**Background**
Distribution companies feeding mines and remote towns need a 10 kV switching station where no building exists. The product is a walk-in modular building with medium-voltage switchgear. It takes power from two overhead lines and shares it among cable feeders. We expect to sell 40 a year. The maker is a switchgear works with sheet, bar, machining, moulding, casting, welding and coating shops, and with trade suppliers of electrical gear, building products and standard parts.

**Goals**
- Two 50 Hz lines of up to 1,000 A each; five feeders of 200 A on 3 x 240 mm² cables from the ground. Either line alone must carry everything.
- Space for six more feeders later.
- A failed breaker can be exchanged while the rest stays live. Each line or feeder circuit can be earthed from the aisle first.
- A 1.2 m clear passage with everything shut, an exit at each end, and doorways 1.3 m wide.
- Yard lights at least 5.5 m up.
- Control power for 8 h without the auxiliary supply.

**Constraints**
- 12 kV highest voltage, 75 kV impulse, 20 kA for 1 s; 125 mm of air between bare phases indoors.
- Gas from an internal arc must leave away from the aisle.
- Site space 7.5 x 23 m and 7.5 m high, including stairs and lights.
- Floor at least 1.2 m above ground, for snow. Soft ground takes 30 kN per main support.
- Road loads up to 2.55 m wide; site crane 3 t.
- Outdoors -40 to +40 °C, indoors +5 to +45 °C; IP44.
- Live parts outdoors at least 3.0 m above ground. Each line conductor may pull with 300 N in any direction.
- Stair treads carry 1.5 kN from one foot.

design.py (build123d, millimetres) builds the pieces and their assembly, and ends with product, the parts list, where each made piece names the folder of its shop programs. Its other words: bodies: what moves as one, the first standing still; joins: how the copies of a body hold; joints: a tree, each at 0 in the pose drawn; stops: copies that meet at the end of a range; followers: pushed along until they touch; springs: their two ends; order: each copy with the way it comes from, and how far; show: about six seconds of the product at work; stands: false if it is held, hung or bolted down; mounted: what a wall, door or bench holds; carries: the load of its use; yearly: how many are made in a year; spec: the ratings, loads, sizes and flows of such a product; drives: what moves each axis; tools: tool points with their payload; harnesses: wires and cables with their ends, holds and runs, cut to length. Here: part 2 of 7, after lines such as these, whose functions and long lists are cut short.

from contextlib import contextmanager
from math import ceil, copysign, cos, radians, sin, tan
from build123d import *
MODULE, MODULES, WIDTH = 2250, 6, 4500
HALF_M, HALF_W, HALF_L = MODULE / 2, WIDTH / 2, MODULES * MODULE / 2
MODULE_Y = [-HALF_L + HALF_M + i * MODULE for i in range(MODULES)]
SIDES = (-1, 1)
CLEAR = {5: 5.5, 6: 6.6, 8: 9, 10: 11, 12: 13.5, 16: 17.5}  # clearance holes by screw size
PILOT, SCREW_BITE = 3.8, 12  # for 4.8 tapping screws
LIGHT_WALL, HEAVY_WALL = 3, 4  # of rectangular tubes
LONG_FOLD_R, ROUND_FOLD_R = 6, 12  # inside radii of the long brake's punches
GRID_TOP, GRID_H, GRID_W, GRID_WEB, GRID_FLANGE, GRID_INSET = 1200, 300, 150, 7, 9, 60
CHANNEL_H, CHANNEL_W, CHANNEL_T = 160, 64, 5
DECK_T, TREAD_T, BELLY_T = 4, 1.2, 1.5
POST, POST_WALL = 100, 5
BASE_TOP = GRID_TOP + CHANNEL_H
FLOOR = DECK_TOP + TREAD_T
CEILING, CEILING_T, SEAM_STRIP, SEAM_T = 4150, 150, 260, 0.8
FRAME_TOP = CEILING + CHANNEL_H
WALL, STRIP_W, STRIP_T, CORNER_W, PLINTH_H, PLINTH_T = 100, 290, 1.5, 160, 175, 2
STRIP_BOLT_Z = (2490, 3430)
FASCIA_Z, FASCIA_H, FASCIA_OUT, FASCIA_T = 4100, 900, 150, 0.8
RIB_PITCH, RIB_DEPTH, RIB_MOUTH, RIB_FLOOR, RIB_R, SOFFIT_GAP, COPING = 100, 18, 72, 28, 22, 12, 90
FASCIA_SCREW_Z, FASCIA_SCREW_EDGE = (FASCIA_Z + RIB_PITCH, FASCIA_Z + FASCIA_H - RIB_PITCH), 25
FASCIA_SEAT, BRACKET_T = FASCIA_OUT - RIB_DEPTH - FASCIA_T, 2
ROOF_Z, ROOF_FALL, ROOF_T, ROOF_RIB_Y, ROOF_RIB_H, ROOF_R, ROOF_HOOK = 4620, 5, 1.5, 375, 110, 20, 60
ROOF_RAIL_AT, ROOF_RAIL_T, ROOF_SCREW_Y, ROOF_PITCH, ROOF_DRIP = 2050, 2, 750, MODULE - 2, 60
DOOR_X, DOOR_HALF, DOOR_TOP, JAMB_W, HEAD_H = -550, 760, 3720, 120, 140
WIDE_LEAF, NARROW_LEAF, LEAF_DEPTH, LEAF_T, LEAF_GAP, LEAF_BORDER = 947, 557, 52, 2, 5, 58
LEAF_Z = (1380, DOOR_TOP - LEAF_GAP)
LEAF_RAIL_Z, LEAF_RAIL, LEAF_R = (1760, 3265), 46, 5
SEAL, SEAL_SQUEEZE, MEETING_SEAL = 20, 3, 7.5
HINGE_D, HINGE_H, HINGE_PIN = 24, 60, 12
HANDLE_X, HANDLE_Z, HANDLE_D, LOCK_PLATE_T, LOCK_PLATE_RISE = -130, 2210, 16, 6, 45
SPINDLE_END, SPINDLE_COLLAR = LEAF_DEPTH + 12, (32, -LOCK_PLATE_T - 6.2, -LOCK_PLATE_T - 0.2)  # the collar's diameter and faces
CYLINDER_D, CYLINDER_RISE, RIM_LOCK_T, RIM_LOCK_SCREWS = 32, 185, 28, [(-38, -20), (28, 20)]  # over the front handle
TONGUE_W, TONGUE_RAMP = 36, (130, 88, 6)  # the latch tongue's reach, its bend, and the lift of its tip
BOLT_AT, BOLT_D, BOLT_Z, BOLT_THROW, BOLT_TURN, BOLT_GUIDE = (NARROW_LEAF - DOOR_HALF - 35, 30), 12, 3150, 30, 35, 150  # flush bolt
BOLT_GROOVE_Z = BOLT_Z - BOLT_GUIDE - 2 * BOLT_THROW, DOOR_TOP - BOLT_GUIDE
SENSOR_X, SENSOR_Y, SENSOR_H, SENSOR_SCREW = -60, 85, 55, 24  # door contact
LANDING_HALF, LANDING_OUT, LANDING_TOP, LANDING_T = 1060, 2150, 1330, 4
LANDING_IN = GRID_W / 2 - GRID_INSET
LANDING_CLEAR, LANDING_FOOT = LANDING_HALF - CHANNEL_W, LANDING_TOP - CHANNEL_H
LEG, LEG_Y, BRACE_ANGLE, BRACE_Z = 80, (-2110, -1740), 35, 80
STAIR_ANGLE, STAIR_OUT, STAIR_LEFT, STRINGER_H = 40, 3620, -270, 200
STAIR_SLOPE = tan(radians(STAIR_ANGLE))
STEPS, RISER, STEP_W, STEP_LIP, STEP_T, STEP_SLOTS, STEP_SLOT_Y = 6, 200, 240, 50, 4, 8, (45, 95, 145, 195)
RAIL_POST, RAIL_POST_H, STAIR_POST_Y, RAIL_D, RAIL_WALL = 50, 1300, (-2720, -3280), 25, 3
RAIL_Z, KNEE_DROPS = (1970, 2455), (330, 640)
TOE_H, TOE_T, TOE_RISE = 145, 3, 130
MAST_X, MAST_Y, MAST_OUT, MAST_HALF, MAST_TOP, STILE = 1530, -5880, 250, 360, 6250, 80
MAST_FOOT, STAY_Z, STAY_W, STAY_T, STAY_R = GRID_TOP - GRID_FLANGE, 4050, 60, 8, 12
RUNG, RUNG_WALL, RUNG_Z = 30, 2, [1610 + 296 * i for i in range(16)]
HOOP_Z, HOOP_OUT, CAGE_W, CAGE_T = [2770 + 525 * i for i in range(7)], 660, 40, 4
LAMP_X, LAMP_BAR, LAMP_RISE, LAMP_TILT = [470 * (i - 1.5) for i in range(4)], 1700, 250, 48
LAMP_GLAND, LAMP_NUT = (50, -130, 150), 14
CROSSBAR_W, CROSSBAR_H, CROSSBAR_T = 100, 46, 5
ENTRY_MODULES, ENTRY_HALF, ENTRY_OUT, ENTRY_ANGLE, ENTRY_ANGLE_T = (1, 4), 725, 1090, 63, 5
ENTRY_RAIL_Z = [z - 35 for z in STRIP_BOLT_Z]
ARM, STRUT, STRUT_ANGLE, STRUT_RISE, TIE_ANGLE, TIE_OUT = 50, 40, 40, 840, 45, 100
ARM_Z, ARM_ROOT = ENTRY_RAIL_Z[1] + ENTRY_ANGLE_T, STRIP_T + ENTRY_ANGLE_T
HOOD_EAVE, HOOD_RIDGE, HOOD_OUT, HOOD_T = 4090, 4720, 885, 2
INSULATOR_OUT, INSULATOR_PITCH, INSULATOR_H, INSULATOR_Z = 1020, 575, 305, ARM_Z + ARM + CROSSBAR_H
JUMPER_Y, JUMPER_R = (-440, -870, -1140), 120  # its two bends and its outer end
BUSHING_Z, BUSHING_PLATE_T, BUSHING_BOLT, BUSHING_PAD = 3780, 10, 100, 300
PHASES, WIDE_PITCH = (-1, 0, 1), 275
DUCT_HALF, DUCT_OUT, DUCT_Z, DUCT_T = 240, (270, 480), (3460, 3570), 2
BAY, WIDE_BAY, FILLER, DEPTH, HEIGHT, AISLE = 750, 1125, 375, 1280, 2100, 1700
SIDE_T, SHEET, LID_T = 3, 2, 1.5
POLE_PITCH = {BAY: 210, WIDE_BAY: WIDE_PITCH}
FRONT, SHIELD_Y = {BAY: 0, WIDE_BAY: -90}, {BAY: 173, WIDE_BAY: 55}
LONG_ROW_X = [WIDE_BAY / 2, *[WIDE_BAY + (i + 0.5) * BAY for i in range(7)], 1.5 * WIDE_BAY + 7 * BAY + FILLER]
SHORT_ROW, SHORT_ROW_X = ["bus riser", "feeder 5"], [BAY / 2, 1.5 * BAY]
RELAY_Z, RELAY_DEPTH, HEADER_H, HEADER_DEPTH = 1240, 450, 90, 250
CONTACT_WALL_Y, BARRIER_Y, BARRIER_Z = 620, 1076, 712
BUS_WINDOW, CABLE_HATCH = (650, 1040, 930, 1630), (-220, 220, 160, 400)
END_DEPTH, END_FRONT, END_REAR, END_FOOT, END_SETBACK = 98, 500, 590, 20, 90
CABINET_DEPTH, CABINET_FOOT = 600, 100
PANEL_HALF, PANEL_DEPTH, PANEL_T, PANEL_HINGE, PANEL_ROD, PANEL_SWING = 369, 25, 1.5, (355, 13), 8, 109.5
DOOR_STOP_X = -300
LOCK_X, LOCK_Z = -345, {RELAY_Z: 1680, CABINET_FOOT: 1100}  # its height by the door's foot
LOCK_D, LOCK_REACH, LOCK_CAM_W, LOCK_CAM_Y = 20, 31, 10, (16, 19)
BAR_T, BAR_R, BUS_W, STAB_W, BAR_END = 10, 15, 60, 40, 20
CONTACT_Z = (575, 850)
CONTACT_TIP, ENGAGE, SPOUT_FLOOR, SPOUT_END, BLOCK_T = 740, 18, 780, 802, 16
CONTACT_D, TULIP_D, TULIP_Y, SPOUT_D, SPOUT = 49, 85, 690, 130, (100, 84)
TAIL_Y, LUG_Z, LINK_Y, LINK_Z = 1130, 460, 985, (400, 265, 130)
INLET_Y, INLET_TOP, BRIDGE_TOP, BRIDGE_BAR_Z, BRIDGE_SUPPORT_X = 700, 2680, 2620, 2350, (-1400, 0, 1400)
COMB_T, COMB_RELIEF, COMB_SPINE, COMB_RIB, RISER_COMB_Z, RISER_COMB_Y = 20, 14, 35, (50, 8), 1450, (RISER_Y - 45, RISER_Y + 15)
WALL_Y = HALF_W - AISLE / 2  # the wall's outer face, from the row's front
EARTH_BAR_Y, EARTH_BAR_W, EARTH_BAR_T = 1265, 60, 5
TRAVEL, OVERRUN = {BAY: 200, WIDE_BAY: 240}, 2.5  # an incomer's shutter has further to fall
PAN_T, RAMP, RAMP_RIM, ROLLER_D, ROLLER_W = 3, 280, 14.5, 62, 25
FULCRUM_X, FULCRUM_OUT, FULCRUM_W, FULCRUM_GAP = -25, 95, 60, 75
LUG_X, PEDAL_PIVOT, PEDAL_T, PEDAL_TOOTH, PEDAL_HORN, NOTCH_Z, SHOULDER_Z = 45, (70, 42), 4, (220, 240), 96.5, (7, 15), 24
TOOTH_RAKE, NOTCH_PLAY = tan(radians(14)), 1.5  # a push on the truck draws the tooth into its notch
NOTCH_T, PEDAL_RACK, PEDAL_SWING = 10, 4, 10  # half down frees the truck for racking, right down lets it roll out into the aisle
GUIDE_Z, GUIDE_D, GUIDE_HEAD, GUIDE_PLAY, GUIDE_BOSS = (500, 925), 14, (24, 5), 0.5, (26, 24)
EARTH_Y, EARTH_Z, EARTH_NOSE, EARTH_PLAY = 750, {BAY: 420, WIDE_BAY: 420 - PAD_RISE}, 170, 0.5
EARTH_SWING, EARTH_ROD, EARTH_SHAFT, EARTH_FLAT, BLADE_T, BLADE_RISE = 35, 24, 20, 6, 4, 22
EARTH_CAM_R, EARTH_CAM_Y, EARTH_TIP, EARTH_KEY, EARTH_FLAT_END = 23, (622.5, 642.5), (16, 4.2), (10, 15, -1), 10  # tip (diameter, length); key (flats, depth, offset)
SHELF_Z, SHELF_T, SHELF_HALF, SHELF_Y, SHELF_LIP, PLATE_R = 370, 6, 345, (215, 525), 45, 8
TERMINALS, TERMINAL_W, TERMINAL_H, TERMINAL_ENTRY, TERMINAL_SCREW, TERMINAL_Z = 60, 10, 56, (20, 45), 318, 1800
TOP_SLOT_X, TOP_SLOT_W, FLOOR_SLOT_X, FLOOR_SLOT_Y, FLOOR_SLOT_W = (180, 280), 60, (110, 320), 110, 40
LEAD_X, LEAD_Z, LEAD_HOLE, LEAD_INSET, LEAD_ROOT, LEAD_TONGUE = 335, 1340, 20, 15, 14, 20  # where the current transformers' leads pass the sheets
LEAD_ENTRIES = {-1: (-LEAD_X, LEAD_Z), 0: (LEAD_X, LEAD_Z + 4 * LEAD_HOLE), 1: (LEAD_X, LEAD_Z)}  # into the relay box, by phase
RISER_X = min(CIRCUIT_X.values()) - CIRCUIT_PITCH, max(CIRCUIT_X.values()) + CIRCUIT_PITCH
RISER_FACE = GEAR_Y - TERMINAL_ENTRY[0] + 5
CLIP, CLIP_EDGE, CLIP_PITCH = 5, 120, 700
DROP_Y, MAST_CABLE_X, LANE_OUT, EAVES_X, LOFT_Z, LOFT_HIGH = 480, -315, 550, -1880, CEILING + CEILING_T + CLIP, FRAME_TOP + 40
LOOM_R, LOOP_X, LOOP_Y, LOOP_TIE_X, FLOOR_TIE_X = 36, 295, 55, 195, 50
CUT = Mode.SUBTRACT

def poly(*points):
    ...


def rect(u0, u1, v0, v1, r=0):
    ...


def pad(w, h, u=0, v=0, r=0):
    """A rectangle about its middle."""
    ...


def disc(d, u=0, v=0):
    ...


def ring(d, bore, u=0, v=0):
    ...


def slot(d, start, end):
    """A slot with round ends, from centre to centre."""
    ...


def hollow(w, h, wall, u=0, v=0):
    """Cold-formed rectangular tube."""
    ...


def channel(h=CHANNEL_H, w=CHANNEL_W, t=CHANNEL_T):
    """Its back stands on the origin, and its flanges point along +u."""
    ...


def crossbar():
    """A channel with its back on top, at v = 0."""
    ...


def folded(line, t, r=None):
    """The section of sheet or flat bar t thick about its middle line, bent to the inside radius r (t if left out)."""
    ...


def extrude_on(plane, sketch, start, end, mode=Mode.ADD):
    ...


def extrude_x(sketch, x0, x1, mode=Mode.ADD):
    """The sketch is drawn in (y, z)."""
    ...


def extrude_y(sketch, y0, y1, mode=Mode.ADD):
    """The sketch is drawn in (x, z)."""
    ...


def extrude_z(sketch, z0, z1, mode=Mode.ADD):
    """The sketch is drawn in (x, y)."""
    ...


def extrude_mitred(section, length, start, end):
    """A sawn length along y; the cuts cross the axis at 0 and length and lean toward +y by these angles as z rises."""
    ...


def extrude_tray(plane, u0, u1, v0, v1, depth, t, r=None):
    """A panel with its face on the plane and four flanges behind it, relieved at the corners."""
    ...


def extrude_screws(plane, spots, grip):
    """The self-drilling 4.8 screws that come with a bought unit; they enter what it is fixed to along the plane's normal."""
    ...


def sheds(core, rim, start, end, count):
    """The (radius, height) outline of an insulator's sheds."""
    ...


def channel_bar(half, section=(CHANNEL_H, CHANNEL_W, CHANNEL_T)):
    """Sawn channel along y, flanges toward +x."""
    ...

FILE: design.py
def make_joint_strip():
    with BuildPart() as strip:
        extrude_y(rect(-STRIP_W / 2, STRIP_W / 2, GRID_TOP, FASCIA_Z), -STRIP_T, 0)
        extrude_y([disc(CLEAR[10], s * POST / 2, z) for s in SIDES for z in STRIP_BOLT_Z], -STRIP_T, 0, CUT)
    return strip.part


def make_corner_strip():
    m = STRIP_T / 2
    with BuildPart() as strip:
        extrude_z(folded([(-CORNER_W, m), (m, m), (m, -CORNER_W)], STRIP_T), BASE_TOP, FASCIA_Z)
        extrude_x(disc(CLEAR[10], -POST / 2, STRIP_BOLT_Z[0]), 0, STRIP_T, CUT)
        extrude_y(disc(CLEAR[10], -POST / 2, STRIP_BOLT_Z[1]), 0, STRIP_T, CUT)
    return strip.part


def make_plinth():
    """Closes the base channel under an end wall and laps the foot of its panels."""
    with BuildPart() as plinth:
        extrude_y(rect(-HALF_W, HALF_W, GRID_TOP, BASE_TOP), -PLINTH_T, 0)
        extrude_y(rect(CORNER_W - HALF_W, HALF_W - CORNER_W, BASE_TOP, GRID_TOP + PLINTH_H), -PLINTH_T, 0)
    return plinth.part


def make_fascia_bracket():
    t = BRACKET_T
    line = [(POST / 2, -t / 2), (-POST / 2, -t / 2), (-POST / 2, t / 2 - FASCIA_SEAT), (POST / 2, t / 2 - FASCIA_SEAT)]
    with BuildPart() as bracket:
        extrude_z(folded(line, t), FASCIA_Z + RIB_R, FASCIA_Z + FASCIA_H - RIB_R)
        extrude_y([disc(PILOT, s * FASCIA_SCREW_EDGE, z) for s in SIDES for z in FASCIA_SCREW_Z], -FASCIA_SEAT, t - FASCIA_SEAT, CUT)
    return bracket.part


def fascia_line():
    """Soffit, ribbed face and coping, in (y, z)."""
    crest, foot, top = FASCIA_T / 2 - FASCIA_OUT, FASCIA_Z + FASCIA_T / 2, FASCIA_Z + FASCIA_H - FASCIA_T / 2
    groove = ((0, -RIB_MOUTH / 2), (RIB_DEPTH, -RIB_FLOOR / 2), (RIB_DEPTH, RIB_FLOOR / 2), (0, RIB_MOUTH / 2))
    ribs = [(crest + y, FASCIA_Z + i * RIB_PITCH + z) for i in range(1, FASCIA_H // RIB_PITCH) for y, z in groove]
    return [(-SOFFIT_GAP, foot), (crest, foot), *ribs, (crest, top), (crest + COPING, top)]


def fascia(half):
    holes = [disc(CLEAR[5], s * (MODULE - FASCIA_SCREW_EDGE), z) for s in SIDES for z in FASCIA_SCREW_Z]
    with BuildPart() as sheet:
        extrude_x(folded(fascia_line(), FASCIA_T, RIB_R), -half, half)
        extrude_y(holes, -FASCIA_OUT, 0, CUT)
    return sheet.part


def make_side_fascia():
    return fascia(MODULE - 0.5)


def make_end_fascia():
    return fascia(HALF_W + FASCIA_OUT - 2)


def make_fascia_corner():
    m = FASCIA_T / 2
    with BuildPart() as cap:
        extrude_z(folded([(-90, m), (m, m), (m, -FASCIA_OUT - 15)], FASCIA_T), -FASCIA_H / 2, FASCIA_H / 2)
    return cap.part


def roof_place():
    """The underside of the roof sheets."""
    return Pos(0, 0, ROOF_Z) * Rot(0, -ROOF_FALL, 0)


def roof_rail(side):
    """Folded Z with its top flange at the roof's fall."""
    a, b = [(roof_place() * Pos(side * ROOF_RAIL_AT + x, 0, -ROOF_RAIL_T / 2)).position for x in (-30, 30)]
    foot = FRAME_TOP + ROOF_RAIL_T / 2
    holes = [disc(PILOT, side * ROOF_RAIL_AT, i * ROOF_PITCH + s * ROOF_SCREW_Y) for i in (-1, 0, 1) for s in SIDES]
    with BuildPart() as rail:
        extrude_y(folded([(a.X, a.Z), (b.X, b.Z), (b.X, foot), (b.X + 50, foot)], ROOF_RAIL_T, ROUND_FOLD_R), -1.5 * ROOF_PITCH, 1.5 * ROOF_PITCH)
        extrude_on(Plane(roof_place()), holes, -2 * ROOF_RAIL_T, 1, CUT)
        if side < 0:
            crossings = (DROP_Y, MAST_Y - MAST_CABLE_X - MODULE_Y[0])
            extrude_x([disc(30, i * MODULE + y, LOFT_HIGH) for i in (-1, 0, 1) for y in crossings], -HALF_W, 0, CUT)
    return rail.part


def make_low_roof_rail():
    return roof_rail(-1)


def make_high_roof_rail():
    return roof_rail(1)


def roof_line():
    """A pan with two stiffening ribs, in (y, z); its far edge hooks over the upstand of the next pan."""
    m, near = ROOF_T / 2, (ROOF_T - ROOF_PITCH) / 2
    hook, top = near + ROOF_PITCH + ROOF_T, ROOF_RIB_H + ROOF_R
    ribs = [(s * ROOF_RIB_Y + y, z) for s in SIDES for y, z in ((-ROOF_RIB_H, m), (0, ROOF_RIB_H + m), (ROOF_RIB_H, m))]
    return [(near, ROOF_RIB_H - ROOF_T), (near, m), *ribs, (hook - ROOF_HOOK, m), (hook - ROOF_HOOK, top), (hook, top), (hook, top - 2 * ROOF_R)]


def make_roof_sheet():
    """Its low edge drips clear of the wall, behind the fascia, and is notched for the fascia's brackets."""
    notches = [pad(2 * (ROOF_DRIP + 10), 2 * (POST + 10), -HALF_W - ROOF_DRIP, s * HALF_M) for s in SIDES]
    with BuildPart() as sheet:
        extrude_x(folded(roof_line(), ROOF_T, ROOF_R), -HALF_W - ROOF_DRIP, HALF_W)
        extrude_z(notches, 0, 2 * ROOF_RIB_H, CUT)
        extrude_z([disc(CLEAR[5], sx * ROOF_RAIL_AT, sy * ROOF_SCREW_Y) for sx in SIDES for sy in SIDES], 0, ROOF_T, CUT)
    return sheet.part


# ---------------------------------------------------------------- pieces: entrance
def upright_tube(w, d, wall, length):
    """Posts and rails have no caps on their open ends"""
    with BuildPart() as tube:
        extrude_z(hollow(w, d, wall), 0, length)
    return tube.part


def make_door_jamb():
    return upright_tube(JAMB_W, WALL, LIGHT_WALL, CEILING - FLOOR)


def make_door_head():
    """Drilled from below for the flush bolt, and tapped M5 for the door contact."""
    holes = [disc(CLEAR[BOLT_D], BOLT_AT[0], BOLT_AT[1] - WALL / 2)] + [disc(5, SENSOR_X + s * SENSOR_SCREW, SENSOR_Y - WALL / 2) for s in SIDES]
    with BuildPart() as head:
        extrude_x(hollow(WALL, HEAD_H, LIGHT_WALL), -DOOR_HALF, DOOR_HALF)
        extrude_z(holes, -HEAD_H, 0, CUT)
    return head.part


def make_door_seal():
    face = LEAF_DEPTH - SEAL_SQUEEZE
    with BuildPart() as seal:
        extrude_y(rect(-DOOR_HALF, DOOR_HALF, FLOOR, DOOR_TOP), face, face + SEAL)
        extrude_y(rect(SEAL - DOOR_HALF, DOOR_HALF - SEAL, LEAF_Z[0] + SEAL - LEAF_GAP, DOOR_TOP - SEAL), 0, WALL, CUT)
    return seal.part


def make_meeting_seal():
    """On the narrow leaf's edge; the wide leaf squeezes it by a fifth"""
    edge, face = leaf_x(-1, NARROW_LEAF) + NARROW_LEAF / 2, LEAF_DEPTH - SEAL_SQUEEZE
    with BuildPart() as seal:
        extrude_z(rect(edge, edge + MEETING_SEAL, face - SEAL, face), *LEAF_Z)
        fillet(seal.edges().filter_by(Axis.Z).group_by(Axis.X)[-1], 1)
    return seal.part


def door_leaf(width):
    """A folded tray whose three windows show the infill."""
    edges = [LEAF_Z[0] + LEAF_BORDER, *[z + s * LEAF_RAIL / 2 for z in LEAF_RAIL_Z for s in SIDES], LEAF_Z[1] - LEAF_BORDER]
    half = width / 2 - LEAF_BORDER
    with BuildPart() as leaf:
        extrude_tray(Plane.XZ, -width / 2, width / 2, *LEAF_Z, LEAF_DEPTH, LEAF_T, LEAF_R)
        extrude_y([rect(-half, half, z0, z1, 4) for z0, z1 in zip(edges[::2], edges[1::2])], 0, LEAF_T, CUT)
    return leaf.part


def door_infill(width):
    inset = LEAF_T + LEAF_R
    with BuildPart() as infill:
        extrude_y(rect(inset - width / 2, width / 2 - inset, LEAF_Z[0] + inset, LEAF_Z[1] - inset), LEAF_T, LEAF_DEPTH)
        if width == WIDE_LEAF:
            extrude_y(disc(HANDLE_D + 0.4, HANDLE_X - leaf_x(1, width), HANDLE_Z), 0, LEAF_DEPTH, CUT)
        else:
            x, y = BOLT_AT[0] - leaf_x(-1, width), BOLT_AT[1]
            extrude_z(disc(BOLT_D + 0.3, x, y), DOOR_TOP - BOLT_GUIDE, DOOR_TOP, CUT)
            extrude_y(rect(x - 28, x, BOLT_GROOVE_Z[0], BOLT_Z + 2 * BOLT_D), y - BOLT_D / 2, LEAF_DEPTH, CUT)
            extrude_z(slot(BOLT_D + 1, (x, y), (x, WALL)), *BOLT_GROOVE_Z, CUT)
    return infill.part


def leaf_x(side, width):
    return side * (DOOR_HALF - LEAF_GAP - width / 2)


def make_wide_leaf():
    with BuildPart() as leaf:
        add(door_leaf(WIDE_LEAF))
        extrude_y([disc(d + 8, HANDLE_X - leaf_x(1, WIDE_LEAF), HANDLE_Z + z) for d, z in ((HANDLE_D, 0), (CYLINDER_D, CYLINDER_RISE))], 0, LEAF_T, CUT)
    return leaf.part


def make_narrow_leaf():
    with BuildPart() as leaf:
        add(door_leaf(NARROW_LEAF))
        extrude_z(disc(BOLT_D + 0.5, BOLT_AT[0] - leaf_x(-1, NARROW_LEAF), BOLT_AT[1]), BOLT_Z, DOOR_TOP, CUT)
    return leaf.part


def make_wide_infill():
    return door_infill(WIDE_LEAF)


def make_entrance_infill():
    """Bored for the rim lock."""
    x, z = HANDLE_X - leaf_x(1, WIDE_LEAF), HANDLE_Z + CYLINDER_RISE
    with BuildPart() as infill:
        add(make_wide_infill())
        extrude_y(disc(CYLINDER_D + 2, x, z), 0, LEAF_DEPTH, CUT)
        extrude_y([disc(PILOT, x + u, z + v) for u, v in RIM_LOCK_SCREWS], LEAF_DEPTH - 20, LEAF_DEPTH, CUT)
    return infill.part


def make_narrow_infill():
    return door_infill(NARROW_LEAF)


def make_hinge_pin_half():
    with BuildPart() as half:
        extrude_z(disc(HINGE_D), -HINGE_H, 0)
        extrude_z(rect(0, 36, -HINGE_D / 2, HINGE_D / 2), -HINGE_H, -1)
        extrude_z(disc(HINGE_PIN - 0.1), 0, 40)
    return half.part


def make_hinge_socket_half():
    with BuildPart() as half:
        extrude_z(disc(HINGE_D), 0, HINGE_H)
        extrude_z(rect(-36, 0, -HINGE_D / 2, HINGE_D / 2), 1, HINGE_H)
        extrude_z(disc(HINGE_PIN), 0, 42, CUT)
    return half.part


def make_exit_plate():
    with BuildPart() as plate:
        extrude_y(pad(120, 350, 0, LOCK_PLATE_RISE, 8), -LOCK_PLATE_T, 0)
        extrude_y(disc(HANDLE_D + 0.4), -LOCK_PLATE_T, 0, CUT)
    return plate.part


def make_lock_plate():
    with BuildPart() as plate:
        add(make_exit_plate())
        extrude_y(disc(CYLINDER_D + 1, 0, CYLINDER_RISE), -LOCK_PLATE_T, 0, CUT)
    return plate.part


def make_rim_lock():
    """Drawn unlocked; its bolt shoots behind the narrow leaf, by the key from outside or the thumb turn from inside"""
    back = LEAF_DEPTH + RIM_LOCK_T
    with BuildPart() as lock:
        extrude_y(rect(-60, 40, -32, 32, 6), LEAF_DEPTH, back)
        extrude_y(disc(CYLINDER_D), -LOCK_PLATE_T - 2, back + 4)
        extrude_y(pad(8, 36, r=3), back, back + 22)
        extrude_y(pad(2.5, 9, 0, -5), -LOCK_PLATE_T - 2, 0, CUT)
        extrude_screws(Plane.XZ.offset(-LEAF_DEPTH), RIM_LOCK_SCREWS, RIM_LOCK_T)
    return lock.part


def bent_rod(points, radius, section):
    with BuildPart() as rod:
        with BuildLine() as path:
            FilletPolyline(*points, radius=radius)
        sweep(Plane(points[0], z_dir=Vector(points[1]) - Vector(points[0])) * section, path.wire())
    return rod.part


def door_handle_line():
    return [(0, SPINDLE_END, 0), (0, -60, 0), (0, -60, -150)], 1.5 * HANDLE_D


def make_door_handle():
    """Spindle and lever of one bent rod; it hangs down when latched."""
    return bent_rod(*door_handle_line(), disc(HANDLE_D))


def make_handle_collar():
    with BuildPart() as collar:
        extrude_y(ring(SPINDLE_COLLAR[0], HANDLE_D), *SPINDLE_COLLAR[1:])
    return collar.part


def make_exit_spindle():
    """The rear door has no lever outside, and so opens from the inside only"""
    d, outer, seat = SPINDLE_COLLAR
    with BuildPart() as spindle:
        extrude_y(disc(d), outer, seat)
        extrude_y(disc(HANDLE_D), seat, SPINDLE_END)
    return spindle.part


def make_latch_tongue():
    """Catches behind the narrow leaf, and its bent tip draws the door onto the seal; its leg is the inside handle, and its two arms balance"""
    (reach, knee, lead), y, m = TONGUE_RAMP, LEAF_DEPTH + 0.2 + LOCK_PLATE_T / 2, LOCK_PLATE_T / 2
    with BuildPart() as tongue:
        extrude_z(folded([(-reach, y + lead), (-knee, y), (knee, y)], LOCK_PLATE_T, PLATE_R), -TONGUE_W / 2, TONGUE_W / 2)
        extrude_y(rect(0, reach, -TONGUE_W / 2, TONGUE_W / 2, 8), y - m, y + m)
        extrude_y(rect(-15, 15, -150, 0, 8), y - m, y + m)
        extrude_y(disc(HANDLE_D), 0, WALL, CUT)
    return tongue.part


def flush_bolt_line():
    x, y = BOLT_AT
    return [(x, y, DOOR_TOP + BOLT_THROW - 2 * LEAF_GAP), (x, y, BOLT_Z), (x - 70 * sin(radians(BOLT_TURN)), y + 70 * cos(radians(BOLT_TURN)), BOLT_Z)], 1.5 * BOLT_D


def make_flush_bolt():
    """Shoots from the narrow leaf into the door head, and stays up with its handle turned into the plate's notch"""
    return bent_rod(*flush_bolt_line(), disc(BOLT_D))


def make_bolt_plate():
    """Covers the bolt's groove; its slot ends the throw both ways, and the notch the turn"""
    (x, y), edge, swing = BOLT_AT, leaf_x(-1, NARROW_LEAF) + NARROW_LEAF / 2, radians(BOLT_TURN)
    notch = (LEAF_DEPTH + LEAF_T - y) * tan(swing) + BOLT_D / 2 / cos(swing)
    with BuildPart() as plate:
        extrude_y(rect(2 * x - edge, edge, BOLT_GROOVE_Z[0] - 20, BOLT_GROOVE_Z[1] + 20, 5), LEAF_DEPTH, LEAF_DEPTH + LEAF_T)
        extrude_y(slot(BOLT_D + 0.4, (x, BOLT_Z - BOLT_THROW + 0.2), (x, BOLT_Z + 0.2)), LEAF_DEPTH, WALL, CUT)
        extrude_y(rect(x - notch, x, BOLT_Z - BOLT_D / 2, BOLT_Z + BOLT_D / 2 + 0.4), LEAF_DEPTH, WALL, CUT)
    return plate.part


def make_door_contact():
    """Hangs under the door head, and senses the steel skin of the shut leaf."""
    with BuildPart() as sensor:
        extrude_z(pad(2 * SENSOR_SCREW + 16, 24, r=4), -4, 0)
        extrude_z(pad(32, 24, r=3), -SENSOR_H, 0)
        extrude_y(disc(18, 0, -40), LEAF_DEPTH + 4 - SENSOR_Y, 0)
        extrude_z([disc(5, s * SENSOR_SCREW) for s in SIDES], 0, 2 * LIGHT_WALL)
        extrude_z([Pos(s * SENSOR_SCREW, 0) * hexagon(8) for s in SIDES], -7.5, -4)
    return sensor.part


# ---------------------------------------------------------------- pieces: landing and stair
def make_landing_side():
    return channel_bar((LANDING_OUT - LANDING_IN) / 2)


def make_landing_bearer():
    return channel_bar(LANDING_CLEAR)


def make_landing_deck():
    """Its edges are folded up as toe boards, except at the flight and the door."""
    m, top, relief = LANDING_T / 2, LANDING_T + TOE_H, 3 * LANDING_T
    x, y = LANDING_HALF - m, m - LANDING_OUT
    with BuildPart() as deck:
        extrude_y(folded([(-x, top), (-x, m), (x, m), (x, top)], LANDING_T), relief - LANDING_OUT, -LANDING_IN)
        extrude_x(folded([(y, top), (y, m), (-LANDING_IN, m)], LANDING_T), relief - LANDING_HALF, STAIR_LEFT)
    return deck.part


def make_landing_leg():
    return upright_tube(LEG, LEG, HEAVY_WALL, LANDING_FOOT)


def brace(rise, angle, start):
    """Tube that climbs at this angle and ends in a level cut."""
    with BuildPart() as tube:
        extrude_mitred(hollow(STRUT, STRUT, LIGHT_WALL), rise / sin(radians(angle)), start, angle - 90)
    return tube.part


def make_landing_brace():
    return brace(LANDING_FOOT - BRACE_Z, BRACE_ANGLE, BRACE_ANGLE)


def stair_length(y0, y1=-LANDING_OUT):
    return (y1 - y0) / cos(radians(STAIR_ANGLE))


def make_right_stringer():
    with BuildPart() as stringer:
        extrude_mitred(Pos(0, -STRINGER_H) * channel(STRINGER_H), stair_length(-STAIR_OUT), STAIR_ANGLE - 90, STAIR_ANGLE)
    return stringer.part


def make_left_stringer():
    with BuildPart() as stringer:
        add(make_right_stringer())
        mirror(about=Plane.YZ, mode=Mode.REPLACE)
    return stringer.part


def make_stair_tread():
    """Slotted, so that snow and sand fall through."""
    m, left = STEP_T / 2, STAIR_LEFT + CHANNEL_W
    pitch = (LANDING_CLEAR - left) / STEP_SLOTS
    with BuildPart() as tread:
        extrude_x(folded([(m, -STEP_LIP), (m, -m), (STEP_W - m, -m), (STEP_W - m, -STEP_LIP)], STEP_T), left, LANDING_CLEAR)
        extrude_z([pad(pitch - 50, 28, left + (i + 0.5) * pitch, y, 10) for i in range(STEP_SLOTS) for y in STEP_SLOT_Y], -STEP_T, 0, CUT)
    return tread.part


def make_rail_post():
    return upright_tube(RAIL_POST, RAIL_POST, LIGHT_WALL, RAIL_POST_H)


def rail_tube(length):
    with BuildPart() as tube:
        extrude_y(ring(RAIL_D, RAIL_D - 2 * RAIL_WALL), 0, length)
    return tube.part


def make_side_rail():
    return rail_tube(LANDING_OUT - LANDING_IN)


def front_rail_line():
    x, y = RAIL_D / 2 - LANDING_HALF, RAIL_D / 2 - LANDING_OUT
    return [(STAIR_LEFT, y, 0), (x, y, 0), (x, -LANDING_IN, 0)], 2 * RAIL_D


def make_front_rail():
    """Runs from the flight round the landing's left corner to the wall."""
    return bent_rod(*front_rail_line(), ring(RAIL_D, RAIL_D - 2 * RAIL_WALL))


def make_knee_rail():
    return rail_tube(round(stair_length(STAIR_POST_Y[1] - RAIL_POST / 2)) - 12)


def rail_height(y):
    return RAIL_Z[1] + (y + LANDING_OUT) * STAIR_SLOPE


def hand_rail_line():
    top, low = -LANDING_OUT - 9, STAIR_POST_Y[1]
    return [(0, top, rail_height(top)), (0, low - 40, rail_height(low - 40)), (0, -STAIR_OUT - 40, 920), (0, low + 10, 560)], 3 * RAIL_D


def make_hand_rail():
    """Runs down the flight and loops back to the lowest post."""
    return bent_rod(*hand_rail_line(), ring(RAIL_D, RAIL_D - 2 * RAIL_WALL))


def long_hand_rail_line():
    line, radius = hand_rail_line()
    return [(0, -LANDING_IN, RAIL_Z[1]), (0, -LANDING_OUT, RAIL_Z[1]), *line[1:]], radius


def make_long_hand_rail():
    """The right one goes on along the landing."""
    return bent_rod(*long_hand_rail_line(), ring(RAIL_D, RAIL_D - 2 * RAIL_WALL))


def make_stair_toe_board():
    with BuildPart() as board:
        extrude_mitred(pad(TOE_T, TOE_H), stair_length(STAIR_POST_Y[1] - RAIL_POST / 2), STAIR_ANGLE, STAIR_ANGLE)
    return board.part


# ---------------------------------------------------------------- pieces: floodlight mast
def make_mast_outrigger():
    with BuildPart() as tube:
        extrude_y(hollow(STILE, STILE, HEAVY_WALL), -MAST_OUT - STILE / 2 - 10, GRID_INSET - GRID_WEB / 2)
    return tube.part


def make_mast_stay():
    """Its back lies on the roof frame behind the fascia, and its two arms pass under the soffit to the stiles"""
    line, half = [(-STAY_T / 2, FRAME_TOP), (-STAY_T / 2, STAY_Z), (STILE / 2 - MAST_OUT, STAY_Z)], MAST_HALF + STAY_W / 2
    with BuildPart() as stay:
        extrude_x(folded(line, STAY_T, STAY_R), -half, half)
        extrude_y(rect(STAY_W - half, half - STAY_W, 0, FRAME_TOP - STAY_W, STAY_R), -MAST_OUT, 0, CUT)
    return stay.part


def make_mast_stile():
    return upright_tube(STILE, STILE, HEAVY_WALL, MAST_TOP - CROSSBAR_T - MAST_FOOT)


def make_mast_rung():
    with BuildPart() as rung:
        extrude_x(hollow(RUNG, RUNG, RUNG_WALL), 4 - STILE / 2 - MAST_HALF, MAST_HALF + STILE / 2 - 4)
    return rung.part


def make_cage_hoop():
    inner = MAST_HALF + STILE / 2
    with BuildPart() as hoop:
        extrude_z(ring(2 * (inner + CAGE_T), 2 * inner, 0, -HOOP_OUT), -CAGE_W / 2, CAGE_W / 2)
        split(bisect_by=Plane.XZ.offset(HOOP_OUT))
        extrude_z([rect(s * inner, s * (inner + CAGE_T), -HOOP_OUT, 25 - MAST_OUT) for s in SIDES], -CAGE_W / 2, CAGE_W / 2)
    return hoop.part


def make_cage_strap():
    with BuildPart() as strap:
        extrude_z(rect(0, CAGE_T, -CAGE_W / 2, CAGE_W / 2), HOOP_Z[0] - CAGE_W / 2, HOOP_Z[-1] + CAGE_W / 2)
    return strap.part


def make_floodlight_bar():
    with BuildPart() as bar:
        extrude_x(crossbar(), -LAMP_BAR / 2, LAMP_BAR / 2)
        extrude_z([disc(CLEAR[10], x) for x in LAMP_X], -CROSSBAR_T, 0, CUT)
    return bar.part


def floodlight_face():
    """The plane of the front glass; it looks along +y and down."""
    return Plane((0, 50, LAMP_RISE - 35), x_dir=(1, 0, 0), z_dir=(0, cos(radians(LAMP_TILT)), -sin(radians(LAMP_TILT))))


def make_floodlight():
    face = floodlight_face()
    with BuildPart() as lamp:
        extrude_on(face, pad(390, 300), -190, 0)
        fillet(lamp.edges().filter_by(Axis.X).sort_by(Axis(face.origin, face.z_dir))[:2], 140)
        fillet([e for end in lamp.faces().filter_by(Axis.X) for e in end.edges() if face.to_local_coords(e.center()).Z < -1], 30)
        extrude_on(face, pad(420, 340, r=20), -25, 5)
        extrude_on(face, pad(380, 300, r=10), -8, 5, CUT)
        extrude_y(folded([(-217, LAMP_RISE + 20), (-217, 2), (217, 2), (217, LAMP_RISE + 20)], 4), -20, 20)
        extrude_x(disc(30, 0, LAMP_RISE), -226, 226)
        extrude_z(hexagon(17), 0, LAMP_NUT)
        extrude_z(disc(10), 0, LAMP_NUT, CUT)
        x, y, z = LAMP_GLAND
        extrude_z(pad(2 * x + 50, 60, 0, y + 10, 8), z + 20, z + 100)
        extrude_z([Pos(s * x, y) * hexagon(22) for s in SIDES], z, z + 20)
    return lamp.part


# ---------------------------------------------------------------- pieces: line entry and cable duct
def make_entry_rail():
    a, t = ENTRY_ANGLE, ENTRY_ANGLE_T
    with BuildPart() as rail:
        extrude_x(poly((0, 0), (0, a), (-t, a), (-t, t), (-a, t), (-a, 0)), 25 - HALF_M, HALF_M - 25)
        extrude_y([disc(CLEAR[10], s * (HALF_M - POST / 2), STRIP_BOLT_Z[0] - ENTRY_RAIL_Z[0]) for s in SIDES], -t, 0, CUT)
    return rail.part


def make_entry_upright():
    return upright_tube(STRUT, STRUT, LIGHT_WALL, ENTRY_RAIL_Z[1] - ENTRY_RAIL_Z[0] - ENTRY_ANGLE_T)


def make_entry_arm():
    with BuildPart() as arm:
        extrude_y(hollow(ARM, ARM, LIGHT_WALL), -ENTRY_OUT, -ARM_ROOT)
    return arm.part


def make_entry_strut():
    return brace(STRUT_RISE, STRUT_ANGLE, STRUT_ANGLE)


def make_hood_stay():
    return brace(HOOD_EAVE - ARM_Z - ARM, TIE_ANGLE, TIE_ANGLE - 90)


def make_insulator_beam():
    with BuildPart() as beam:
        extrude_x(crossbar(), -ENTRY_HALF - ARM / 2, ENTRY_HALF + ARM / 2)
        extrude_z([disc(CLEAR[16], p * INSULATOR_PITCH) for p in PHASES], -CROSSBAR_T, 0, CUT)
    return beam.part


def make_entry_hood():
    eave = [(ENTRY_HALF - 35, HOOD_EAVE + HOOD_T / 2), (ENTRY_HALF + 35, HOOD_EAVE + HOOD_T / 2)]
    with BuildPart() as hood:
        extrude_y(folded([(-x, z) for x, z in reversed(eave)] + [(0, HOOD_RIDGE)] + eave, HOOD_T), -HOOD_OUT, -FASCIA_OUT)
    return hood.part


def make_line_insulator():
    """The jumper slides in the bar holder on its cap."""
    cap = INSULATOR_H - 45
    outline = [(0, 30), (8, 30), (8, 0), (50, 0), (50, 40), *sheds(42, 90, 40, cap, 5), (45, cap), (45, cap + 20), (0, cap + 20)]
    with BuildPart() as insulator:
        revolve(Plane.XZ * poly(*outline), Axis.Z)
        extrude_y(rect(-BUS_W / 2 - 8, BUS_W / 2 + 8, cap + 10, INSULATOR_H, 4), -20, 20)
        extrude_y(pad(BUS_W + 1, BAR_T + 1, 0, BUSHING_Z + BAR_T + 0.5 - INSULATOR_Z), -20, 20, CUT)
    return insulator.part


def jumper_line(phase):
    """In (x, y), from a bushing out over its insulator."""
    x = phase * (INSULATOR_PITCH - WIDE_PITCH)
    return [(0, BAR_END - BUSHING_PAD - 2 * BUSHING_PLATE_T), *[(0, JUMPER_Y[0]), (x, JUMPER_Y[1])] * phase, (x, JUMPER_Y[2])]


def jumper(phase):
    """The line's clamp bolts to its outer end, a bar end 60"""
    (_, start), *_, (x, end) = jumper_line(phase)
    with BuildPart() as bar:
        extrude_z(folded(jumper_line(phase), BUS_W, JUMPER_R), -BAR_T / 2, BAR_T / 2)
        extrude_z([disc(CLEAR[12], *at) for at in ((0, start - BAR_END), (x, end + BAR_END), (x, end + 3 * BAR_END))], -BAR_T, BAR_T, CUT)
    return bar.part


def make_middle_jumper():
    return jumper(0)


def make_outer_jumper():
    return jumper(1)


def make_bushing_plate():
    """Non-magnetic, so that the phases don't heat it."""
    with BuildPart() as plate:
        extrude_y(rect(-500, 500, ENTRY_RAIL_Z[1] + ENTRY_ANGLE, FASCIA_Z - 15), -BUSHING_PLATE_T, 0)
        extrude_y([disc(122, p * WIDE_PITCH, BUSHING_Z) for p in PHASES], -BUSHING_PLATE_T, 0, CUT)
        extrude_y([disc(10, p * WIDE_PITCH, BUSHING_Z + s * BUSHING_BOLT) for p in PHASES for s in SIDES], -BUSHING_PLATE_T, 0, CUT)
    return plate.part


def make_wall_bushing():
    """Its flange bears at y = 0; the outdoor end of its bar is tapped for the jumper's bolt."""
    outline = [(0, -240), (42, -240), *reversed(sheds(48, 85, -20, -235, 5)), (60, -20), (60, 30), *sheds(48, 60, 30, 160, 4), (42, 165), (0, 165)]
    hole = BUSHING_PAD + BUSHING_PLATE_T
    with BuildPart() as bushing:
        revolve(poly(*outline), Axis.Y)
        extrude_y(pad(150, 2 * BUSHING_BOLT + 44, r=45), -12, 0)
        extrude_y([disc(CLEAR[10], 0, s * BUSHING_BOLT) for s in SIDES], -12, 0, CUT)
        extrude_y(pad(BUS_W, BAR_T), -hole - 2 * BAR_END, hole + BAR_END)
        extrude_z([disc(12, 0, -hole), disc(CLEAR[12], 0, hole)], -BAR_T, BAR_T, CUT)
    return bushing.part


def make_duct_trough():
    """Its front is folded over as the roof of the branch into the wall."""
    x, y, z, relief = DUCT_HALF - DUCT_T / 2, DUCT_T / 2 - DUCT_OUT[1], DUCT_Z[1] - DUCT_T / 2, LONG_FOLD_R + 2 * DUCT_T
    with BuildPart() as trough:
        extrude_z(folded([(-x, -DUCT_OUT[0]), (-x, y), (x, y), (x, -DUCT_OUT[0])], DUCT_T, LONG_FOLD_R), 0, DUCT_Z[1] - DUCT_T - 0.5)
        extrude_x(pad(2 * relief, 2 * relief, -DUCT_OUT[1], DUCT_Z[1]), -DUCT_HALF, DUCT_HALF, CUT)
        extrude_x(folded([(y, DUCT_Z[0]), (y, z), (WALL, z)], DUCT_T, LONG_FOLD_R), relief - DUCT_HALF, DUCT_HALF - relief)
        extrude_z(rect(-DUCT_HALF, DUCT_HALF, relief - DUCT_OUT[1], WALL), DUCT_Z[1] - DUCT_T, DUCT_Z[1])
    return trough.part


def make_duct_back():
    """With the floor and the sides of the branch."""
    x, y, z = DUCT_HALF + DUCT_T / 2, -DUCT_OUT[0] + DUCT_T / 2, DUCT_Z[0] + DUCT_T / 2
    with BuildPart() as back:
        extrude_x(folded([(y, 0), (y, z), (WALL, z)], DUCT_T), DUCT_T - DUCT_HALF, DUCT_HALF - DUCT_T)
        extrude_y(rect(-DUCT_HALF, DUCT_HALF, 0, DUCT_Z[0] - 2 * DUCT_T), y - DUCT_T / 2, y + DUCT_T / 2)
        extrude_y(folded([(-x, DUCT_Z[1]), (-x, z), (x, z), (x, DUCT_Z[1])], DUCT_T), y + 2.5 * DUCT_T, WALL)
    return back.part


# ---------------------------------------------------------------- pieces: cubicle housing
def inner(bay):
    """Half the clear width between a cubicle's side sheets."""
    return bay / 2 - SIDE_T / 2


def keeper(foot=RELAY_Z):
    """The slot that takes the cam of a door's lock."""
    return rect(LOCK_CAM_Y[0] - 0.3, LOCK_CAM_Y[1] + 1, LOCK_Z[foot] - 16, LOCK_Z[foot] + 16)


def earth_bar_notch():
    return pad(EARTH_BAR_T + 0.1, 2 * EARTH_BAR_W, EARTH_BAR_Y + 0.05, -TREAD_T)


def comb_mortise():
    return pad(RISER_COMB_Y[1] - RISER_COMB_Y[0] + 0.2, COMB_T + 0.2, sum(RISER_COMB_Y) / 2, RISER_COMB_Z)


def side_sheet(outline, *openings):
    with BuildPart() as sheet:
        extrude_x(outline, -SIDE_T / 2, SIDE_T / 2)
        extrude_x(list(openings), -SIDE_T, SIDE_T, CUT)
    return sheet.part


def stepped_outline(upper_front):
    """An incomer's side; at the back it rises as the cheek of the inlet box."""
    back, top = WALL_Y - WALL, INLET_TOP
    return poly((FRONT[WIDE_BAY], 0), (DEPTH, 0), (DEPTH, HEIGHT), (back, HEIGHT), (back, top), (INLET_Y, top), (INLET_Y, HEIGHT),
                (upper_front, HEIGHT), (upper_front, RELAY_Z), (FRONT[WIDE_BAY], RELAY_Z))


def make_side_sheet():
    return side_sheet(rect(0, DEPTH, 0, HEIGHT), rect(*BUS_WINDOW, 40), keeper(), earth_bar_notch())


def make_tie_side_sheet():
    """Parts the two bus sections; only the tie links pass it."""
    return side_sheet(rect(0, DEPTH, 0, HEIGHT), rect(LINK_Y - 150, DEPTH + 100, -100, LINK_Z[0] + 130, 40), keeper())


def make_wide_side_sheet():
    return side_sheet(stepped_outline(0), rect(*BUS_WINDOW, 40), keeper(), earth_bar_notch(), comb_mortise())


def make_row_end_sheet():
    """The earthing blades' pivot is plug-welded through the small hole."""
    return side_sheet(stepped_outline(END_SETBACK), rect(*BUS_WINDOW, 40), disc(10, EARTH_Y, EARTH_Z[WIDE_BAY]), earth_bar_notch(), comb_mortise())


def make_relay_box_side():
    """From its front edge a splay is folded back to the cubicle's side; it is drawn about its middle, and turned over for the right."""
    half, lock = (HEIGHT - RELAY_Z) / 2, LOCK_Z[RELAY_Z] - (HEIGHT + RELAY_Z) / 2 + 16
    splay = BAY / 2 - inner(WIDE_BAY) + SIDE_T / 2, END_SETBACK - FRONT[WIDE_BAY] + SIDE_T
    with BuildPart() as side:
        extrude_z(folded([splay, (0, -4), (0, RELAY_DEPTH - SIDE_T)], SIDE_T), -half, half)
        extrude_x(rect(LOCK_CAM_Y[0] - 0.3, LOCK_CAM_Y[1] + 1, -lock, lock), -SIDE_T, SIDE_T, CUT)
    return side.part


def make_cabinet_side():
    return side_sheet(rect(0, CABINET_DEPTH, 0, HEIGHT), keeper(CABINET_FOOT))


def earth_bar(length):
    """Steel flat on edge, welded to the deck and to every notched side sheet of a row; 20 kA for 1 s"""
    with BuildPart() as bar:
        extrude_x(pad(EARTH_BAR_T, EARTH_BAR_W, EARTH_BAR_Y, EARTH_BAR_W / 2 - TREAD_T), -10, length + 10)
    return bar.part


def make_long_earth_bar():
    return earth_bar(LONG_ROW_X[-1] + WIDE_BAY / 2)


def make_short_earth_bar():
    return earth_bar(len(SHORT_ROW) * BAY)


def make_floor_pan(bay=BAY):
    x, top, front = inner(bay) - PAN_T / 2, 1.5 * PAN_T + ROLLER_D + 1.5, FRONT[bay]
    half = [(x, PAN_T / 2), (x, top), (x - 22, top)]
    ramp, m, y = 0.37 * bay, PAN_T / 2, front - FULCRUM_OUT
    rim = ramp + 3 * PAN_T
    with BuildPart() as pan:
        extrude_y(folded([(-u, z) for u, z in reversed(half)] + half, PAN_T), front, CONTACT_WALL_Y)
        extrude_z(rect(-ramp, ramp, front - RAMP, front + 50, 15), 0, PAN_T)
        extrude_y(folded([(-rim, RAMP_RIM), (-rim, m), (rim, m), (rim, RAMP_RIM)], PAN_T), front - RAMP + 40, front - 15)
        extrude_z([slot(30, (s * (ramp - 60), front - RAMP + 70), (s * (ramp - 180), front - RAMP + 70)) for s in SIDES], 0, PAN_T, CUT)
        extrude_z(pad(FULCRUM_W + 30, FULCRUM_GAP, FULCRUM_X, y + 10 - FULCRUM_GAP / 2, 10), 0, PAN_T, CUT)
        extrude_x(folded([(y + 15, m), (y, m), (y, RAMP_RIM)], PAN_T), FULCRUM_X - FULCRUM_W / 2, FULCRUM_X + FULCRUM_W / 2)
    return pan.part


def make_wide_floor_pan():
    return make_floor_pan(WIDE_BAY)


def make_notch_rail(bay=BAY):
    """The pedal's tooth drops into it in the service and the test position; the shoulder before the second ends the racking stroke."""
    (low, top), (front, back), travel = NOTCH_Z, PEDAL_TOOTH, TRAVEL[bay]
    face, hook, x = front - 0.4 - travel, front - NOTCH_PLAY, LUG_X + PEDAL_T / 2
    shoulder = [(face, low), (face, SHOULDER_Z), (face - 30, SHOULDER_Z), (face - 60, top), (-190, top), (-230, low)]
    with BuildPart() as rail:
        extrude_x(poly((-230, PAN_T), (280, PAN_T), (280, top), (back + 3 - travel, top), (back + 3 - travel, low), *shoulder), x - NOTCH_T / 2, x + NOTCH_T / 2)
        extrude_x(poly((hook, low), (back + 3, low), (back + 3, top), (hook + (top - low) * TOOTH_RAKE, top)), 0, BAY, CUT)
    return rail.part


def make_wide_notch_rail():
    return make_notch_rail(WIDE_BAY)


def contact_spots(bay):
    return [(p * POLE_PITCH[bay], z) for z in CONTACT_Z for p in PHASES]

def spout_mouths(bay):
    return [pad(76, 60, *at, r=12) if bay == BAY else disc(TULIP_D + 11, *at) for at in contact_spots(bay)]


def guide_spots(bay):
    return [(-s * (POLE_PITCH[bay] + 75), z) for s, z in zip(SIDES, GUIDE_Z)]


def earth_shaft_at(bay):
    return EARTH_CAM_R + EARTH_PLAY - inner(bay), EARTH_Z[bay] + BLADE_RISE + BLADE_T / 2 + EARTH_CAM_R


def lead_spots(bay):
    """By phase, where the lead of its current transformer passes the contact wall."""
    x = inner(bay) - LEAD_INSET
    return {-1: (-x, CONTACT_Z[0]), 1: (x, CONTACT_Z[0]), **({0: (x, BARRIER_Z - 25)} if bay == WIDE_BAY else {})}


def lead_window(x, z):
    return rect(x - LEAD_HOLE / 2, x + LEAD_HOLE / 2, z - LEAD_ROOT, z + LEAD_ROOT, 3)


def extrude_lead_tongue(x, y, z, side):
    seat = z - CLIP - SHEET / 2
    extrude_x(folded([(y, z - LEAD_ROOT - SHEET), (y, seat), (y + side * LEAD_TONGUE, seat)], SHEET), x - LEAD_HOLE / 4, x + LEAD_HOLE / 4)


def make_contact_wall(bay=BAY):
    """The slits between the mouths keep steel from ringing a single phase. The cable lugs are reached through the hatch, which the shutter covers."""
    holes = [disc(CLEAR[10], *at) for at in guide_spots(bay)] + [disc(EARTH_SHAFT + 0.3, *earth_shaft_at(bay))]
    holes += [lead_window(*at) for at in lead_spots(bay).values()] + [rect(*CABLE_HATCH, 30)] * (bay == BAY)
    with BuildPart() as wall:
        extrude_y(rect(-inner(bay), inner(bay), 0, HEIGHT), CONTACT_WALL_Y, CONTACT_WALL_Y + SHEET)
        extrude_y(spout_mouths(bay) + holes, 0, DEPTH, CUT)
        extrude_y([pad(2 * POLE_PITCH[bay], 3, 0, z) for z in CONTACT_Z], 0, DEPTH, CUT)
        for x, z in lead_spots(bay).values():
            extrude_lead_tongue(x, CONTACT_WALL_Y + SHEET / 2, z, 1)
    return wall.part


def make_wide_contact_wall():
    return make_contact_wall(WIDE_BAY)


def partition(line, half, t=SHEET):
    """Sheet folded along x to this line in (y, z)."""
    with BuildPart() as sheet:
        extrude_x(folded(line, t), -half, half)
    return sheet.part


def make_bus_barrier(bay=BAY):
    return partition([(CONTACT_WALL_Y + SHEET + BLOCK_T + 1, BARRIER_Z), (BARRIER_Y, BARRIER_Z), (BARRIER_Y, HEIGHT)], inner(bay))


def make_wide_bus_barrier():
    return make_bus_barrier(WIDE_BAY)


def back_line(t):
    """Its foot lies on the steel deck beside the tread sheet; the weld there anchors and earths the cubicle."""
    y, z = DEPTH - SHEET + t / 2, t / 2 - TREAD_T
    return [(DEPTH + 14, z), (y, z), (y, HEIGHT)]


def cut_shaft_bearing(bay):
    extrude_y(disc(EARTH_TIP[0] + 0.3, *earth_shaft_at(bay)), 0, DEPTH, CUT)


def make_wide_back_sheet():
    with BuildPart() as sheet:
        add(partition(back_line(SHEET), inner(WIDE_BAY)))
        cut_shaft_bearing(WIDE_BAY)
    return sheet.part


def make_filler_back():
    return partition(back_line(SHEET), inner(FILLER))


def make_filler_front(bay=FILLER, depth=DEPTH - SHEET):
    return partition([(SHEET / 2, 0), (SHEET / 2, HEIGHT - SHEET / 2), (depth, HEIGHT - SHEET / 2)], inner(bay))


def make_riser_front():
    return make_filler_front(BAY, RELAY_DEPTH + 20)


def cut_relief_flaps(bay, walls, opening=None):
    """A flap is slit free on three sides over each compartment; an arc bends it up about its front edge, away from the aisle."""
    half = bay / 2 - 60
    for i, (y0, y1) in enumerate(zip(walls, walls[1:])):
        a, b = y0 + 25, y1 - 25
        slit = poly((-half, a), (2 - half, a), (2 - half, b - 2), (half - 2, b - 2), (half - 2, a), (half, a), (half, b), (-half, b))
        extrude_z(rect(-half - 40, half + 40, a, b + 20, 10) if i == opening else slit, HEIGHT, HEIGHT + LID_T, CUT)


def make_relief_roof(opening=None):
    """It is folded down to the floor as the cubicle's back"""
    (*foot, (y, _)), z = back_line(LID_T), HEIGHT + LID_T / 2
    with BuildPart() as roof:
        extrude_x(folded([*foot, (y, z), (RELAY_DEPTH, z)], LID_T), -inner(BAY), inner(BAY))
        cut_relief_flaps(BAY, (RELAY_DEPTH, CONTACT_WALL_Y, BARRIER_Y, DEPTH), opening)
        cut_shaft_bearing(BAY)
    return roof.part


def make_bridge_roof():
    return make_relief_roof(opening=1)


def make_wide_relief_roof():
    front = FRONT[WIDE_BAY] + RELAY_DEPTH
    with BuildPart() as roof:
        extrude_z(rect(-inner(WIDE_BAY), inner(WIDE_BAY), front, BARRIER_Y + SHEET / 2), HEIGHT, HEIGHT + LID_T)
        for walls in ((front, CONTACT_WALL_Y), (INLET_Y, BARRIER_Y)):
            cut_relief_flaps(WIDE_BAY, walls)
    return roof.part


def floor_slot(front=0):
    return slot(FLOOR_SLOT_W, *[(x, front + FLOOR_SLOT_Y) for x in FLOOR_SLOT_X])


def tie_slots(u, v):
    """Two slots leave a bridge for a cable tie."""
    return [slot(4, (u - 3, v + s * 7), (u + 3, v + s * 7)) for s in SIDES]


def relay_back_holes(screw):
    """For the terminal strip's screws, and the leads of the current transformers."""
    leads = [lead_window(*at) for at in LEAD_ENTRIES.values()]
    return [disc(screw, s * TERMINAL_SCREW, TERMINAL_Z) for s in SIDES] + leads


def instrument_case(foot, depth):
    """Floor, back and top in one, with holes for the hinge rod and the wiring, and a tab that the door shuts against."""
    m = SHEET / 2
    with BuildPart() as case:
        extrude_x(folded([(0, foot + m), (depth - m, foot + m), (depth - m, HEIGHT - m), (0, HEIGHT - m)], SHEET), -inner(BAY), inner(BAY))
        extrude_z(disc(PANEL_ROD, *PANEL_HINGE), foot, HEIGHT, CUT)
        extrude_z([slot(TOP_SLOT_W, *[(s * x, HEADER_DEPTH / 2) for x in TOP_SLOT_X]) for s in SIDES], HEIGHT - SHEET, HEIGHT, CUT)
        extrude_z(tie_slots(LOOP_TIE_X, LOOP_Y), HEIGHT - SHEET, HEIGHT, CUT)
        extrude_z([floor_slot(), *tie_slots(FLOOR_TIE_X, FLOOR_SLOT_Y)], foot, foot + SHEET, CUT)
        extrude_z(rect(DOOR_STOP_X - 18, DOOR_STOP_X + 18, 8, PANEL_DEPTH + 6), foot, foot + SHEET, CUT)
        extrude_x(folded([(PANEL_DEPTH + 10, foot + m), (PANEL_DEPTH + m, foot + m), (PANEL_DEPTH + m, foot + 16)], SHEET), DOOR_STOP_X - 15, DOOR_STOP_X + 15)
    return case.part


def make_relay_box():
    with BuildPart() as box:
        add(instrument_case(RELAY_Z, RELAY_DEPTH))
        extrude_y(relay_back_holes(PILOT), RELAY_DEPTH - SHEET, RELAY_DEPTH, CUT)
        for x, z in LEAD_ENTRIES.values():
            extrude_lead_tongue(x, RELAY_DEPTH - SHEET / 2, z, -1)
    return box.part


def make_cabinet_case():
    """The slot at the back of its top lets the AC board's cables out, and vents the battery."""
    with BuildPart() as case:
        add(instrument_case(CABINET_FOOT, CABINET_DEPTH))
        extrude_z(rect(RISER_X[0] + 15, RISER_X[1] - 15, RISER_FACE - 12, RISER_FACE + 4, 6), HEIGHT - SHEET, HEIGHT, CUT)
    return case.part


def make_relay_shelf():
    """Carries an incomer's relay box, which is narrower than its cubicle."""
    front, z = FRONT[WIDE_BAY], RELAY_Z - SHEET / 2
    back = front + RELAY_DEPTH + SHEET / 2
    with BuildPart() as shelf:
        extrude_x(folded([(front, z), (back, z), (back, HEIGHT)], SHEET), -inner(WIDE_BAY), inner(WIDE_BAY))
        extrude_z(floor_slot(front), 0, RELAY_Z, CUT)
        extrude_y(relay_back_holes(CLEAR[6]), back - SHEET, back + SHEET, CUT)
    return shelf.part
